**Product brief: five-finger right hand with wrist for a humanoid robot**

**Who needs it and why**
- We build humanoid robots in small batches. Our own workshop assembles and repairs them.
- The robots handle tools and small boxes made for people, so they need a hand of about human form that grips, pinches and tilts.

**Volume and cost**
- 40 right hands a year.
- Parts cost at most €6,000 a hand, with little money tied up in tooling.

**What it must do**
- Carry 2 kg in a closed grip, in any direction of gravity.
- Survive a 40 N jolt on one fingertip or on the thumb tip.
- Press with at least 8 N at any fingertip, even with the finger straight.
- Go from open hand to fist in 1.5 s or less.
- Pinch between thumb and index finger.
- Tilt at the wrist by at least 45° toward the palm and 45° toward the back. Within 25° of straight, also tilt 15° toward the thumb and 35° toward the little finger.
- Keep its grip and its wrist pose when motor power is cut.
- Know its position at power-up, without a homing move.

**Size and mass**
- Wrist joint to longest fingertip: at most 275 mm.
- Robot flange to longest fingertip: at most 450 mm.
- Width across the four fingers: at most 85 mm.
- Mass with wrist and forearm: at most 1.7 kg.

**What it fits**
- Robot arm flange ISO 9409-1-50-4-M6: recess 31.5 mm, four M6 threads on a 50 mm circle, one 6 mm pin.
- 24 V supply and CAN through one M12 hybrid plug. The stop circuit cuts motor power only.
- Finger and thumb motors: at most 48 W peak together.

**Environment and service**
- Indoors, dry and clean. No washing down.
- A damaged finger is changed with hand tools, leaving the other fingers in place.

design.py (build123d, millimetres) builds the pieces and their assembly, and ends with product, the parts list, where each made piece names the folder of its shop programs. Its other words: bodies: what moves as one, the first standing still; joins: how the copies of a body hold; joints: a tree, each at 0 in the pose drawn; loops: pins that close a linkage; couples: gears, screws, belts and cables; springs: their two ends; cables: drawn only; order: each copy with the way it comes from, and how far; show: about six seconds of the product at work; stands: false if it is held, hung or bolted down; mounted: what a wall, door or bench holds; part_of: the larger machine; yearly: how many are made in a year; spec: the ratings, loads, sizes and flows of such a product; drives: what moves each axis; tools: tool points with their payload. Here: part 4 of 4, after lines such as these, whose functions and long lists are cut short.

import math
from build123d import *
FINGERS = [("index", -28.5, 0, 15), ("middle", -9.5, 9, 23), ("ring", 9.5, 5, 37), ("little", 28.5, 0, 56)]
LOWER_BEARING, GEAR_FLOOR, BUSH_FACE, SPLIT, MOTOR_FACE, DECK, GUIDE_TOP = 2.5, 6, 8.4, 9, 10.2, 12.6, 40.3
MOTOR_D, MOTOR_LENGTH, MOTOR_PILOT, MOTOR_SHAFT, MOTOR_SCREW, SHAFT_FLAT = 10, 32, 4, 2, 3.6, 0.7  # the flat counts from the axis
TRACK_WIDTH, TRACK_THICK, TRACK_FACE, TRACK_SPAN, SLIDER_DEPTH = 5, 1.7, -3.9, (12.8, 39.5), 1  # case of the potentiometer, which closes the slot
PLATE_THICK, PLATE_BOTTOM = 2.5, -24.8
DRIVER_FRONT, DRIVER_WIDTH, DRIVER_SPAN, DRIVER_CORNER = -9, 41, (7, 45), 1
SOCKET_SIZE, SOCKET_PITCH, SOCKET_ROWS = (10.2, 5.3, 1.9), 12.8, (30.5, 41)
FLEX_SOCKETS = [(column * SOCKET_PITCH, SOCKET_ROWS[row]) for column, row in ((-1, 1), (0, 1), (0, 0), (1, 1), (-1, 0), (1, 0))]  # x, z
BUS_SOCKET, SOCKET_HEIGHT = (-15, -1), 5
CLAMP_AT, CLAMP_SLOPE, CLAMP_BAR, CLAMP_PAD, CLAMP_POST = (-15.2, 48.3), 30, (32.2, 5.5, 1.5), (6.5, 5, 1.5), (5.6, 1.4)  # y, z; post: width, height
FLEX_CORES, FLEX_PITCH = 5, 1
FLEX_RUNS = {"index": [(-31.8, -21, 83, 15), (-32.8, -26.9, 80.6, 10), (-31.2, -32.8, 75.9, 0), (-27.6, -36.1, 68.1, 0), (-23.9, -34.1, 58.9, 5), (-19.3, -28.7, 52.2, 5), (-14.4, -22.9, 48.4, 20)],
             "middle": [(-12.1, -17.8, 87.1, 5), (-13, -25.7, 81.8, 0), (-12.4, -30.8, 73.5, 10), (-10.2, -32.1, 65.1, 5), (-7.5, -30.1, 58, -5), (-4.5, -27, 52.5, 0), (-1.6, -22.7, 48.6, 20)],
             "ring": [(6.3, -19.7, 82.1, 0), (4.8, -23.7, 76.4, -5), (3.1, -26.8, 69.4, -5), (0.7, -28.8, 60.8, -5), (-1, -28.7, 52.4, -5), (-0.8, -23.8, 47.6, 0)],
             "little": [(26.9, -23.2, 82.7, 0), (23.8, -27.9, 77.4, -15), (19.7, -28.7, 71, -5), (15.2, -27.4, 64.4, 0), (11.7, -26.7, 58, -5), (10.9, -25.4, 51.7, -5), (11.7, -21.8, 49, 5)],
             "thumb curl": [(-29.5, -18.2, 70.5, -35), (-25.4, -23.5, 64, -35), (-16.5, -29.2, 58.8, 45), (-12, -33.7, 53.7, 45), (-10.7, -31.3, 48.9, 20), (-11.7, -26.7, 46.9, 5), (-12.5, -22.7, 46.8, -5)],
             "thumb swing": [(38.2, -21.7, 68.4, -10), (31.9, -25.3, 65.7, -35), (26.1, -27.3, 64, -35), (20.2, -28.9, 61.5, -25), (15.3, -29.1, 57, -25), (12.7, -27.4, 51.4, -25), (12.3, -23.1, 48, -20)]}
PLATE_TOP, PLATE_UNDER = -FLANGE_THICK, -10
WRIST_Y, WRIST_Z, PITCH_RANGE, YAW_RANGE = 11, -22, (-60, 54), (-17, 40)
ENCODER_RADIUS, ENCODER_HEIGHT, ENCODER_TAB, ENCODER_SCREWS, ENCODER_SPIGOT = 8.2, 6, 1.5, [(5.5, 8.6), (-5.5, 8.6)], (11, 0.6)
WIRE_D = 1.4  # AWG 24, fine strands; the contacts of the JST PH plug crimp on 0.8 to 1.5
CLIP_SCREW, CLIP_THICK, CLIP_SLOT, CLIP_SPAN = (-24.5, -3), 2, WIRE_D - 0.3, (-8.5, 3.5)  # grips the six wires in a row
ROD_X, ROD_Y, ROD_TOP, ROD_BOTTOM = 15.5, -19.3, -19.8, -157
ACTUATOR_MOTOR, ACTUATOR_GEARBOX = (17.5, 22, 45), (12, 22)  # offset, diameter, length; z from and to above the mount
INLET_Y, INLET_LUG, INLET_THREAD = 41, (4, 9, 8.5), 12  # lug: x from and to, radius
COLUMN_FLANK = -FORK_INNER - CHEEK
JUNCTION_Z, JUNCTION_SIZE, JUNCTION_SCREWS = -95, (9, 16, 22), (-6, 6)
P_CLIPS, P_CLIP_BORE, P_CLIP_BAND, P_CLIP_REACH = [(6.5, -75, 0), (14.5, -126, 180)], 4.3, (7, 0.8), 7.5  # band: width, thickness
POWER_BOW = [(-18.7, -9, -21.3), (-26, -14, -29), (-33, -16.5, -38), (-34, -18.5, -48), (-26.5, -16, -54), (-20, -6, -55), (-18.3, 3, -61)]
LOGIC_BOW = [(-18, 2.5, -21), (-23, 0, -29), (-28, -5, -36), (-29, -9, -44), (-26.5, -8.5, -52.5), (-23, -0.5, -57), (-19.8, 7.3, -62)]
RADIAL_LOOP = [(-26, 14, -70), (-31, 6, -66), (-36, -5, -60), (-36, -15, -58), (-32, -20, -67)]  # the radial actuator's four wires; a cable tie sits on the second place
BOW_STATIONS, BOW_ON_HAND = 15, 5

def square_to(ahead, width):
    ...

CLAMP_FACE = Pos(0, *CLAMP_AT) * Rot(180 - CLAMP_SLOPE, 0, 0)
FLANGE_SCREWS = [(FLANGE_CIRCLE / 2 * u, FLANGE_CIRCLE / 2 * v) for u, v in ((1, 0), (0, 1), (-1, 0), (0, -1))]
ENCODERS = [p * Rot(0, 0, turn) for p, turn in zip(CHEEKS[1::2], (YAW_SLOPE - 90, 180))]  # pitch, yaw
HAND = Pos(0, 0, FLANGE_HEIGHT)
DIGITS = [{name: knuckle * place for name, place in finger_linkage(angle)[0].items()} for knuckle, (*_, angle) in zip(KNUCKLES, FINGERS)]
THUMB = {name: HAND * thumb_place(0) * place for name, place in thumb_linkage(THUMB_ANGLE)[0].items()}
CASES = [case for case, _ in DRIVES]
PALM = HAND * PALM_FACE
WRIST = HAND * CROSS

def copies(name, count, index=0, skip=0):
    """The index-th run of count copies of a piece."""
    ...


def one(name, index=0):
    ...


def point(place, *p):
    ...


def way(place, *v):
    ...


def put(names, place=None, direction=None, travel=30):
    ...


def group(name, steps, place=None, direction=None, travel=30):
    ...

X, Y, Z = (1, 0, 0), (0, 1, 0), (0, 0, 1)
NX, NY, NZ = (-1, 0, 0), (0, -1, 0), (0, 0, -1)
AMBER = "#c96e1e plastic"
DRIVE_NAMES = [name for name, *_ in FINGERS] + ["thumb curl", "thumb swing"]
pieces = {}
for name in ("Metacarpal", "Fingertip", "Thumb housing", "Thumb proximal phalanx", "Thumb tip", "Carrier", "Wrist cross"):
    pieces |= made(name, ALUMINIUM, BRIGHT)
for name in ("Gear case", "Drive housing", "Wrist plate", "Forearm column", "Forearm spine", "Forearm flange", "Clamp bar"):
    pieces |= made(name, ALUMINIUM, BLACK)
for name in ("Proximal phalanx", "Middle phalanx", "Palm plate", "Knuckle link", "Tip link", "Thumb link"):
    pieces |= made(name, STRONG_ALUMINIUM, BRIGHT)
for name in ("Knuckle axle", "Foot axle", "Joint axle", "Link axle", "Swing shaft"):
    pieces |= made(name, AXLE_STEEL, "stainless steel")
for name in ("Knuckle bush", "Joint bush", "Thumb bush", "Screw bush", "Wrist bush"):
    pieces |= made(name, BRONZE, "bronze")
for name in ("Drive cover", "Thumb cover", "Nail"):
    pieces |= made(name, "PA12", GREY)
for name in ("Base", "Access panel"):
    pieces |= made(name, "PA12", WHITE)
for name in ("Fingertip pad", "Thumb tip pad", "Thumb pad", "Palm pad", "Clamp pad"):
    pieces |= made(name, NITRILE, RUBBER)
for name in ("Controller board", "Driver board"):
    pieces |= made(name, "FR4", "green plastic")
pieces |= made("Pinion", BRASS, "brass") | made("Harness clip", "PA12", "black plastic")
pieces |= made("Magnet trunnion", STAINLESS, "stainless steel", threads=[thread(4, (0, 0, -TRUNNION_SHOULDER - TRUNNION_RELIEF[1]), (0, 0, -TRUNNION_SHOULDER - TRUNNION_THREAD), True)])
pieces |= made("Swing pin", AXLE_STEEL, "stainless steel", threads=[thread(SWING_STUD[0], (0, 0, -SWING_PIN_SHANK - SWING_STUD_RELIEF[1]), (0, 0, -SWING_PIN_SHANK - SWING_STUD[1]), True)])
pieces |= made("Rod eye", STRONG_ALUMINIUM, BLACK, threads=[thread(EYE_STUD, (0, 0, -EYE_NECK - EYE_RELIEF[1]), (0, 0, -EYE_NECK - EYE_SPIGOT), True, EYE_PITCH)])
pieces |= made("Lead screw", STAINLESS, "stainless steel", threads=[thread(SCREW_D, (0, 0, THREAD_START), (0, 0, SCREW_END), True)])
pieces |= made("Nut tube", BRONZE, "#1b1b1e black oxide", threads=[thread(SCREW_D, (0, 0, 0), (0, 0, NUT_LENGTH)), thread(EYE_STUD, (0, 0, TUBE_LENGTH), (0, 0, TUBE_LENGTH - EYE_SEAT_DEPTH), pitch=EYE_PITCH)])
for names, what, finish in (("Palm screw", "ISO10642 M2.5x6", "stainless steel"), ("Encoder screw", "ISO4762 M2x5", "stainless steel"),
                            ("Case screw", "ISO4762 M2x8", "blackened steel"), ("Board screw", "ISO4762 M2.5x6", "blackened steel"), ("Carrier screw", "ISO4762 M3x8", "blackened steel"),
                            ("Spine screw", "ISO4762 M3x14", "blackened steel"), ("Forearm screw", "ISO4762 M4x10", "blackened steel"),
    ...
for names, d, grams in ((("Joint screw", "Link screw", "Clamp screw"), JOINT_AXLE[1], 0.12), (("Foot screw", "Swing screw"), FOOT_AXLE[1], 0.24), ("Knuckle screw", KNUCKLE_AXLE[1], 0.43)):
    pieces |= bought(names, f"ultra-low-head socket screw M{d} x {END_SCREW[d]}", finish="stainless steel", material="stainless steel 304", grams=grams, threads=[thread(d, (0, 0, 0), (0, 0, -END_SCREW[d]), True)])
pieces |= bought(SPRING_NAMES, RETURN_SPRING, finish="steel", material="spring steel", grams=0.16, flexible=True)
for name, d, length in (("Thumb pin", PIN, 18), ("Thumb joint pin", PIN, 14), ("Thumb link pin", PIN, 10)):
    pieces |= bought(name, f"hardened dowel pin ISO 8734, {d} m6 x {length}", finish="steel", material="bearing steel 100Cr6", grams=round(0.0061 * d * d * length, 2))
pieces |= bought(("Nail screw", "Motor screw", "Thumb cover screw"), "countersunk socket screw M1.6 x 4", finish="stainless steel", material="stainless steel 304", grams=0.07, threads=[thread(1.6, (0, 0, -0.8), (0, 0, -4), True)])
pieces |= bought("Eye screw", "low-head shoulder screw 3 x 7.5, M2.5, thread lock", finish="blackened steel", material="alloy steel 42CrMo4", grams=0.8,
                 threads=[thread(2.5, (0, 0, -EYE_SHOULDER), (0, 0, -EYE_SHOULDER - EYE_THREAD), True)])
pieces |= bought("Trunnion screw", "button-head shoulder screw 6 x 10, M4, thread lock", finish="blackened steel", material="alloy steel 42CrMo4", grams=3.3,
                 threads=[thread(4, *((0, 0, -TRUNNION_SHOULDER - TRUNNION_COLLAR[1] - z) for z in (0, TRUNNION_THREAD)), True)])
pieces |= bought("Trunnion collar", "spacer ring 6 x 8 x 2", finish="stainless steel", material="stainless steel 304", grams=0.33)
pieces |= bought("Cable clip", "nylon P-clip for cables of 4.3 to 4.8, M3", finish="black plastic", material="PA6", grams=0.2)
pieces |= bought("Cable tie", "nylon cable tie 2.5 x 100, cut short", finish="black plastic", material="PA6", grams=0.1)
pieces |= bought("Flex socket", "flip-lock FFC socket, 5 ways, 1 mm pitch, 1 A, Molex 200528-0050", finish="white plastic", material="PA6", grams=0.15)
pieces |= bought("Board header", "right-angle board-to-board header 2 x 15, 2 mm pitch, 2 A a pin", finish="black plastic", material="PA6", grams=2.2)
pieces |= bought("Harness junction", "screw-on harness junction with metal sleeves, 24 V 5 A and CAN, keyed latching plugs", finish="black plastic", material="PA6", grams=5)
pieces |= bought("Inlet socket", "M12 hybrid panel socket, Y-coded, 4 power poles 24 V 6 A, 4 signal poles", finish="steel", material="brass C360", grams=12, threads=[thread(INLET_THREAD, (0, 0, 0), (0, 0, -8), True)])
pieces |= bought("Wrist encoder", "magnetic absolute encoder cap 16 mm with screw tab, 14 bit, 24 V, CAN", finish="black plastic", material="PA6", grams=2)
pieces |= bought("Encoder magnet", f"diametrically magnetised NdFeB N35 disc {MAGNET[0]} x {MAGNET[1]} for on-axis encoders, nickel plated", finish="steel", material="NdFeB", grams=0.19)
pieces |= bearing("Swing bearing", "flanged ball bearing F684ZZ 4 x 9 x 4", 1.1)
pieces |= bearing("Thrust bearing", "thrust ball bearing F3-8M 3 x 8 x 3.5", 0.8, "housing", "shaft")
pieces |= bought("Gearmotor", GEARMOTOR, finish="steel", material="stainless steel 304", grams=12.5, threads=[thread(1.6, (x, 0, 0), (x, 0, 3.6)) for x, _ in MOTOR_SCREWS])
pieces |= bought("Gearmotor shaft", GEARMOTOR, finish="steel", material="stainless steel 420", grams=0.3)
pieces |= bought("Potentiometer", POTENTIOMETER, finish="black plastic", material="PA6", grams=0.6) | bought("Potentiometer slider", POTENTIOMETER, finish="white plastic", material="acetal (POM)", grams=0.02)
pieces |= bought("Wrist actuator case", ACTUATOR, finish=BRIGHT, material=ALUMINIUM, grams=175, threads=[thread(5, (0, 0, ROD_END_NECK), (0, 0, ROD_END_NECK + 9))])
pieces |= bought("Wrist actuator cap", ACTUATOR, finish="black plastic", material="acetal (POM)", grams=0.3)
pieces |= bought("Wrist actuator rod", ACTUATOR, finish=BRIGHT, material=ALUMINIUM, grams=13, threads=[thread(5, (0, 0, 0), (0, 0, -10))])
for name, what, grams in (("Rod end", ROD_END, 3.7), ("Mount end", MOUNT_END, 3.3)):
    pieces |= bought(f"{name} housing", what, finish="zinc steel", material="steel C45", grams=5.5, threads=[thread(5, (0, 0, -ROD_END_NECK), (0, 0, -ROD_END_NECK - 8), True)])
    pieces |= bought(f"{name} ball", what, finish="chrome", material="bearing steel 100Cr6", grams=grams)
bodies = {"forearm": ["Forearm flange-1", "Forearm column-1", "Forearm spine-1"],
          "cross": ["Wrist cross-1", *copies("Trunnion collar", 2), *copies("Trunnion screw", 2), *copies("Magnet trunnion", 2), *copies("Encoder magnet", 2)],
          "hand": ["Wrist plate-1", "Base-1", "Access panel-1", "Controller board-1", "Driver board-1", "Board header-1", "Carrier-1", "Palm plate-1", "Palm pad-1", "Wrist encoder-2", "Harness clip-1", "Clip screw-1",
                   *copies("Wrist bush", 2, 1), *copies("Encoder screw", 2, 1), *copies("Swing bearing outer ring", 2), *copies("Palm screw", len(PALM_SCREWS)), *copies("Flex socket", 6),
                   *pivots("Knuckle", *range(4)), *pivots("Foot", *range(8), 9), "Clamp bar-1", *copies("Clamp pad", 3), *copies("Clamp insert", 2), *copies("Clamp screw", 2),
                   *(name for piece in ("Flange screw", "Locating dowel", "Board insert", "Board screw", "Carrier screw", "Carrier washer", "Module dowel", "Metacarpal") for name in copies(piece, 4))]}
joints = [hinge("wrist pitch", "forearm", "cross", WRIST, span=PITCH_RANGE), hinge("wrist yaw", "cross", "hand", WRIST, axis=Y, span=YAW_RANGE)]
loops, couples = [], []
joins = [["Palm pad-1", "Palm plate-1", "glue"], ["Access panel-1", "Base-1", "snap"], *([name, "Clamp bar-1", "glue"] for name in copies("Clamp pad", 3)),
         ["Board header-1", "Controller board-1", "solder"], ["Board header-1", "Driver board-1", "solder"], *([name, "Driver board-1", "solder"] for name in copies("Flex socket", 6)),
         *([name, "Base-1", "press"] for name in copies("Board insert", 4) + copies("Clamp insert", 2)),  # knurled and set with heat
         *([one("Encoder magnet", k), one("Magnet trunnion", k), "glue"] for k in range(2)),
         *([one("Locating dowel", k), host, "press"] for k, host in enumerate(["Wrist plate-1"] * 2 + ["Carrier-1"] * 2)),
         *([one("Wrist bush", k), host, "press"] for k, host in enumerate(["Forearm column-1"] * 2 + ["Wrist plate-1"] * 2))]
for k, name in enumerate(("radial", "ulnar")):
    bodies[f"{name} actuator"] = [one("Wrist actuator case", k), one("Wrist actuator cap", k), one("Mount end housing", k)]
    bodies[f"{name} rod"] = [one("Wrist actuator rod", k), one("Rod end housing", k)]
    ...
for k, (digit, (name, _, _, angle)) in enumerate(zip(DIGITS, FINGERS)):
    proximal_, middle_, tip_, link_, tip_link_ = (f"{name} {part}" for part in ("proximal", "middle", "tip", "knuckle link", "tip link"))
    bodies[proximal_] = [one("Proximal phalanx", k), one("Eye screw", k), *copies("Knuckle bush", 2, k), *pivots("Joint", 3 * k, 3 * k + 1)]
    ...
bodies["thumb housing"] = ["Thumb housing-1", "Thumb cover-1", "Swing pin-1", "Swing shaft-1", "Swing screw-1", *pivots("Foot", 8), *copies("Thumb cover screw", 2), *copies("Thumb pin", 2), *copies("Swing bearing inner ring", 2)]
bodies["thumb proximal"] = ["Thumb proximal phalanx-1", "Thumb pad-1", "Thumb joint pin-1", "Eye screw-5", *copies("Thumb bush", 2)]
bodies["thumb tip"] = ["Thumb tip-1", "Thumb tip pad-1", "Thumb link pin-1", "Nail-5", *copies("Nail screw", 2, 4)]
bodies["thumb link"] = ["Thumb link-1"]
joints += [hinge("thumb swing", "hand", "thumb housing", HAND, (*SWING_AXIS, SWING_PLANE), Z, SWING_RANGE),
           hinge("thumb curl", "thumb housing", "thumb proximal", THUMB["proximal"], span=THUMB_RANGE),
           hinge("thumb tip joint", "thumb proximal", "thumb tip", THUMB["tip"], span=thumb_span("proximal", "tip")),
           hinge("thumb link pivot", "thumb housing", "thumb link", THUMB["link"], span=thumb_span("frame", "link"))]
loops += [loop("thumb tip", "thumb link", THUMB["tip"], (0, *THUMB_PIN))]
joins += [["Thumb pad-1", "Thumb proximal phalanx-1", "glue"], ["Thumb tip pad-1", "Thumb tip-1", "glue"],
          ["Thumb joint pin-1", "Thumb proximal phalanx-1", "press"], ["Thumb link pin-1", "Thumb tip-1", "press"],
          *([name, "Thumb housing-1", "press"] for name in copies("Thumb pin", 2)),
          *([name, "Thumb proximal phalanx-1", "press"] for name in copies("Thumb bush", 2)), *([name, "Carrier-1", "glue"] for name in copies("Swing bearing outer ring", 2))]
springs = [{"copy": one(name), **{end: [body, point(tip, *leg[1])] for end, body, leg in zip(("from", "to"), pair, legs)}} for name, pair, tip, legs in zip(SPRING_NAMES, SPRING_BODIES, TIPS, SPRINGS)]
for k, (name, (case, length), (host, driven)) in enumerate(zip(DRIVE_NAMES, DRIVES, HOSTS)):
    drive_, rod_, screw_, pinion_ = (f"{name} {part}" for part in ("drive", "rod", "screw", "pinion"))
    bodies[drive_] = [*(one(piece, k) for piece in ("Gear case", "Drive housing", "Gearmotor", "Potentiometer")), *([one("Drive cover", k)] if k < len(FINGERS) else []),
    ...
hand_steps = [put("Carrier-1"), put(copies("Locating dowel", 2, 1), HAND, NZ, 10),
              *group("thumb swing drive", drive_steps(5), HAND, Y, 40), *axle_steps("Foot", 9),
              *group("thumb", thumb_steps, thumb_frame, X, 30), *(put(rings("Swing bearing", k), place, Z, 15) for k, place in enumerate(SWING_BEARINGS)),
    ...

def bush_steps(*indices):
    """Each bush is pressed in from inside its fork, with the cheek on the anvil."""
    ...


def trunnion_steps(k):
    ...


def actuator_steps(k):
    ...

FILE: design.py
# The wrist's six wires are plugged into the controller on the bench, while the base is open below. Their free end is threaded through the plate's window
# as the hand is set down, and is plugged into the junction last: that is also where the hand is unplugged.
order = [put("Forearm flange-1"), put("Inlet socket-1", HAND, X, 20),
         *group("forearm frame", [put("Forearm column-1"), *bush_steps(0, 1), put("Forearm spine-1", HAND, NY, 10), put(copies("Spine screw", 3), HAND, Y, 20)], HAND, Z, 30), put(copies("Forearm screw", 3), HAND, NZ, 16),
         put("Harness junction-1", HAND, NX, 15), put(copies("Junction screw", 2), HAND, NX, 20),
         *group("wrist", [put("Wrist plate-1"), *bush_steps(2, 3), put(copies("Locating dowel", 2), HAND, Z, 10), put("Wrist cross-1", WRIST, NZ, 20), *trunnion_steps(2), *trunnion_steps(3)], HAND, Z, 30),
         *trunnion_steps(0), *trunnion_steps(1), *actuator_steps(0), *actuator_steps(1),
         *group("hand", hand_steps, HAND, Z, 20), *({"put": [one("Flange screw", k)], "path": [[0, 0, 11], [x / 2, y / 2, 0]]} for k, (x, y) in enumerate(FLANGE_SCREWS)),
         put("Harness clip-1", HAND, Y, 45), put("Clip screw-1", HAND, NZ, 12), put(copies("Cable clip", 2), HAND, NX, 15), put(copies("Clip screw", 2, skip=1), HAND, NX, 15),
         put("Cable tie-1") | {"in_place": "tied"}]

# A screw drive closes with 40 N rated and 110 N at 0.4 A, and runs 19.7 mm/s unloaded; its 3.6 degree lead locks itself. It opens on its bush, with 0.6 of these forces.
# At 0.4 A a fingertip presses with 10 N straight and 46 N closed, the thumb with 24 N or more; the return spring takes 0.1 N of that.
# The lever of a finger's drive runs from 9.5 to 14.6, the curl's from 13.8 to 16.9, the swing's from 9.8 to 16.3; their ratings are for the mean lever
# Within its strokes the wrist's levers fall from 30.3 to 13.9 in pitch and from 15.3 to 8 in yaw. At the worst pose the payload and the hand, 3.4 N m, ask 256 N
# of an actuator, 275 N with the bushes' friction. A jolt of 40 N gives 460 N in a rod and 13 MPa in a bush.
# The wrist's ratings are for the straight wrist
drives = [{"joint": "wrist pitch", "by": ["Wrist actuator case-1", "Wrist actuator rod-1"], "rated": 18, "peak": 21.8, "speed": 90, "brake": True, "with": "wrist yaw"},
          {"joint": "wrist yaw", "by": ["Wrist actuator case-2", "Wrist actuator rod-2"], "rated": 9.3, "peak": 11.1, "speed": 180, "brake": True, "with": "wrist pitch"},
          *({"joint": f"{name} knuckle", "by": [one("Gearmotor", k), one("Gearmotor shaft", k)], "rated": 0.52, "peak": 1.45, "speed": 85} for k, (name, *_) in enumerate(FINGERS)),
          *({"joint": DRIVE_NAMES[k], "by": [one("Gearmotor", k), one("Gearmotor shaft", k)], "rated": rated, "peak": peak, "speed": speed}
            for k, rated, peak, speed in ((4, 0.64, 1.8, 70), (5, 0.57, 1.6, 79)))]


def fingers_at(*angles):
    return {f"{name} knuckle": to - now for (name, _, _, now), to in zip(FINGERS, angles)}


show = [{"move": fingers_at(0, 0, 0, 0) | {"thumb swing": 45, "thumb curl": -28, "wrist pitch": -25}, "seconds": 1.3},
        {"move": fingers_at(50, 50, 50, 50) | {"thumb swing": -14, "thumb curl": 0, "wrist pitch": 30}, "seconds": 1.5},
        {"move": fingers_at(54, 85, 88, 90) | {"thumb curl": 12}, "seconds": 0.8},
        {"move": {"wrist pitch": 0, "wrist yaw": 25}, "seconds": 1},
        {"move": {"wrist yaw": -15}, "seconds": 0.7},
        {"move": fingers_at(*(angle for *_, angle in FINGERS)) | {"thumb swing": 0, "thumb curl": 0, "wrist yaw": 0}, "seconds": 1}]


def tangents(stations):
    """A station is a body and a place; its direction may follow."""
    return [Vector(own[2]) if own[2:] else (b[1] - a[1]).normalized() for a, own, b in zip(stations[:1] + stations, stations, stations[1:] + stations[-1:])]


def riding(body, place, *points):
    return [(body, (place * Pos(*p[:3])).position) for p in points]


def aimed(body, place, direction, *points):
    return [(*station, way(place, *direction)) for station in riding(body, place, *points)]


def cable(d, finish, stations):
    rounded = lambda v: [round(c, 3) for c in v]
    return {"d": d, "finish": finish, "through": [[body, rounded(at), rounded(ahead)] for (body, at, *_), ahead in zip(stations, tangents(stations))]}


def cores(d, count, stations, widths):
    """The stations of wires side by side along one run."""
    frames = list(zip(stations, widths, tangents(stations)))
    return [[(body, at + square_to(ahead, width) * (k - (count - 1) / 2) * d, ahead) for (body, at, *_), width, ahead in frames] for k in range(count)]


def twisted(start, bow, end, phases, twist):
    """Wires that leave the hand's clip in a row along y, close up, and twist by so many degrees down to the forearm's clip. phases: their angles in the bundle."""
    path, count = Spline(*((HAND * Pos(*p)).position for p in (start, *bow, end)), tangents=(NZ, NZ), tangent_scalars=(1, 1)), len(phases)
    eased = lambda u: math.sin(min(u, 1) * math.pi / 2) ** 2

    def place(k, u):
        axis, width = Axis((0, 0, 0), path % u), square_to(path % u, Y) * WIRE_D
        row, bundle = width * (k - (count - 1) / 2), width.rotate(axis, phases[k]) / (2 * math.sin(math.pi / count))
        return path @ u + (row + (bundle - row) * eased(4 * u)).rotate(axis, twist * (math.hypot(u, 0.1) - 0.1) / (math.hypot(1, 0.1) - 0.1))

    def station(k, n):
        u = n / BOW_STATIONS
        return "hand" if n < BOW_ON_HAND else "forearm", place(k, u), (place(k, u + 0.005) - place(k, u - 0.005)).normalized() if 0 < u < 1 else NZ

    return [[station(k, n) for n in range(BOW_STATIONS + 1)] for k in range(count)]


def drive_leads(k):
    """The flex lead from a drive's potentiometer to its socket, and the links between its motor and its potentiometer."""
    name, case, (x, z) = DRIVE_NAMES[k], CASES[k], FLEX_SOCKETS[k]
    body, run, motor_end, y, socket_mouth = f"{name} drive", FLEX_RUNS[name], MOTOR_FACE + MOTOR_LENGTH, DRIVER_FRONT - SOCKET_SIZE[2] / 2, z + SOCKET_SIZE[1] / 2
    terminals, upper = TRACK_FACE - TRACK_THICK - 0.4, z == SOCKET_ROWS[1]
    inside, widths, swinging = [(0, terminals, TRACK_SPAN[0] + 5), (0, -7.2, DECK - 1), (0, -7.6, 5), (0, -7.8, -3) if name == "thumb swing" else (0, -9.3, -1.4)], [X] * 4, 0
    if name == "thumb curl":
        # It is cut with an elbow, and wraps round the outer side of the drive to the window in the root
        inside = [(0, terminals, 27), (4.4, -5.1, 27), (5.8, 1, 27), (6.3, 7.5, 26), (5.6, 13, 21), (3.4, 16, 13), (2.8, 17, 6), (2.8, 13.2, 1.8), (2.8, 11.5, -3.5)]
        widths, swinging = [Z, Z, Z, Z, (-1, 2, 1), (-2, 1, 0), NX, NX, NX], 2
    clamped = aimed("hand", HAND * CLAMP_FACE, NY, *((x, hand * CLAMP_PAD[1] / 2, 0.5 if upper else 0.9) for hand in (1, -1)))
    down = [] if upper else aimed("hand", HAND, NZ, *((x, DRIVER_FRONT - SOCKET_SIZE[2] - 0.6, SOCKET_ROWS[1] + up) for up in (1.5, -2.5)))
    down += aimed("hand", HAND, NZ, (x, y, socket_mouth - 0.5))
    stations = riding(body, case, *inside) + riding("thumb housing", HAND, *run[:swinging]) + riding("hand", HAND, *run[swinging:]) + clamped + down
    widths = [Vector(way(case, *w)) for w in widths]
    for (*_, twist), ahead in zip(run, tangents(stations)[len(inside):]):
        widths.append(square_to(ahead, widths[-1]).rotate(Axis((0, 0, 0), ahead), twist))
    # The motor's leads leave its end cap sideways, under the sweep of the crank.
    link = [(2.5, -5, 32), (4.7, -4.2, 33.3), (5.5, 2, 36.5), (5.6, 5.6, motor_end - 2), (4.3, 7.1, motor_end - 1.2)]
    links = [cable(0.5, finish, riding(body, case, *((hand * u, v, w) for u, v, w in link))) for hand, finish in ((-1, "black plastic"), (1, "red plastic"))]
    return [cable(FLEX_PITCH, AMBER, core) for core in cores(FLEX_PITCH, FLEX_CORES, stations, widths + [X] * len(clamped + down))] + links

def wrist_harness():
    (x, y), (thick, width, tall) = BUS_SOCKET, JUNCTION_SIZE
    top, bottom, front, middle = JUNCTION_Z + tall / 2, JUNCTION_Z - tall / 2, WRIST_Y + width / 2, COLUMN_FLANK - thick / 2
    motor_x, motor_top = ROD_X + ACTUATOR_MOTOR[0], ROD_BOTTOM + ACTUATOR_GEARBOX[1] + ACTUATOR_MOTOR[2]
    clip_x, ((wrist_y, wrist_z), (supply_y, supply_z)), half = COLUMN_FLANK - P_CLIP_BORE / 2 - P_CLIP_BAND[1], (p[:2] for p in P_CLIPS), P_CLIP_BAND[0] / 2
    wires = twisted((x, y - 3.2, PLATE_UNDER - CLIP_THICK), POWER_BOW, (clip_x, wrist_y - WIRE_D / 2, wrist_z + half), (180, 90, 270, 0), 855)
    wires += twisted((x, y + 1, PLATE_UNDER - CLIP_THICK), LOGIC_BOW, (clip_x, wrist_y + WIRE_D, wrist_z + half), (180, 0), 810)
    plumb = lambda station, z: riding(station[0], HAND, (station[1].X, station[1].Y, z))
    wires = [plumb(wire[0], -SOCKET_HEIGHT) + wire + plumb(wire[-1], top) for wire in wires]
    radial = riding("forearm", HAND, (middle - 1, 15, top), (middle - 2, 15, top + 6), *RADIAL_LOOP)
    radial += riding("radial actuator", HAND, (3 - motor_x, ROD_Y, motor_top + 5), (3 - motor_x, ROD_Y, motor_top))
    ulnar = riding("forearm", HAND, (middle, 6, bottom), (-19, 2, -116), (-10, -4, -122), (0, -7, -123), (12, -3, -123), (24, 6, -118), (31.5, 6, -104))
    ulnar += aimed("ulnar actuator", HAND, NY, (motor_x, ROD_Y + ACTUATOR_MOTOR[1] / 2, motor_top - 8))
    supply = aimed("forearm", HAND, NX, (INLET_LUG[1] - 8, INLET_Y, ROD_BOTTOM)) + aimed("forearm", HAND, (-0.32, -0.86, 0.4), (-16.5, 28, -153))
    supply += aimed("forearm", HAND, Z, *((clip_x, supply_y, z) for z in (supply_z - half, supply_z + half, bottom)))
    pitch = riding("forearm", HAND, (19, WRIST_Y, WRIST_Z - ENCODER_RADIUS), (19, 12, -45), (16, 22, -70), (2, 27, -86), (-13, 29, -94)) + aimed("forearm", HAND, NY, (middle, front, JUNCTION_Z))
    yaw = aimed("hand", HAND * ENCODERS[1], Z, (0, 0, ENCODER_HEIGHT))
    yaw += riding("forearm", HAND, (12, 46, -40), (14, 43, -66), (-6, 34, -85)) + aimed("forearm", HAND, NY, (middle, front, top - 4))
    coloured = lambda runs, *names: [cable(WIRE_D, f"{name} plastic", run) for run, name in zip(runs, names)]
    return [*coloured(wires, "red", "yellow", "green", "white", "blue", "black"), *coloured(cores(WIRE_D, 4, radial, [NX] * len(radial)), "yellow", "purple", "#c2307a", "black"),
            *(cable(d, "black rubber", run) for d, run in ((3, ulnar), (4.5, supply), (1.6, pitch), (1.6, yaw)))]


# Supply, from the host robot through the Inlet socket (6 cores) to the Harness junction:
#   motor rail 24 V, 4.8 A peak, which the robot's stop circuit cuts; logic rail 24 V, 0.1 A, which stays on; CAN pair.
# From the junction: each wrist actuator (own driver and brake output, 1.4 A peak) takes the motor rail and CAN by 4 cores; each wrist encoder the logic rail and CAN.
#   Red and yellow (motor rail, 2 A peak), green and white (CAN), blue and black (logic rail) cross the wrist to pins 1 to 6 of the Controller board's plug, in this order.
# The Controller board fuses both rails and makes 3.3 V, 0.1 A; the Board header carries them to the Driver board.
# Each of the six motors has a DRV8231A bridge there, whose current output reaches the controller's converter; the controller sets the grip by it, with 100 kHz pulses.
#   Whatever the controller does, the bridge chops at 0.41 A, and a resistor and capacitor fold that limit back to the rated 0.14 A with a time constant of 0.8 s:
#   a stalled motor is left with 0.9 W, and all six with 0.9 A. The motor rail's slow 2 A fuse matches the plug's contacts.
#   No bridge input hangs on a pin that has a pull-up in reset, so the motors rest then.
#   A flex lead carries the motor's two poles, then ground, the potentiometer's wiper and 3.3 V; each wiper has a 1 kOhm, 100 nF filter.
# The wrist's brakes close when the motor rail is cut; the digits' screws lock themselves. There is no fan.
cables = [lead for k in range(len(CASES)) for lead in drive_leads(k)] + wrist_harness()

product = {
    "name": "Five-finger humanoid robot hand on a two-rod wrist",
    "yearly": 40,
    "pieces": pieces, "bodies": bodies, "joins": joins, "joints": joints, "loops": loops, "couples": couples, "springs": springs, "drives": drives,
    "tools": [{"on": "Palm plate-1", "at": point(PALM, 0, 30, PLATE_THICK), "payload_kg": 2}],
    "cables": cables, "order": order, "show": show,
    "stands": False, "mounted": ["Forearm flange-1"], "part_of": "humanoid robot",
    # Loads: the whole payload with a jolt, on one fingertip or on the thumb.
    "spec": {"grams": 1310, "volts": 24, "watts": 48, "mates": [["Forearm flange-1", "PCD 50"]],
             "loads": [{"on": name, "newtons": 40, "way": way(place, *NY), "at": point(place, 0, 6, 18)} for name, place in (("Fingertip-1", DIGITS[0]["tip"]), ("Thumb tip-1", THUMB["tip"]))]},
}
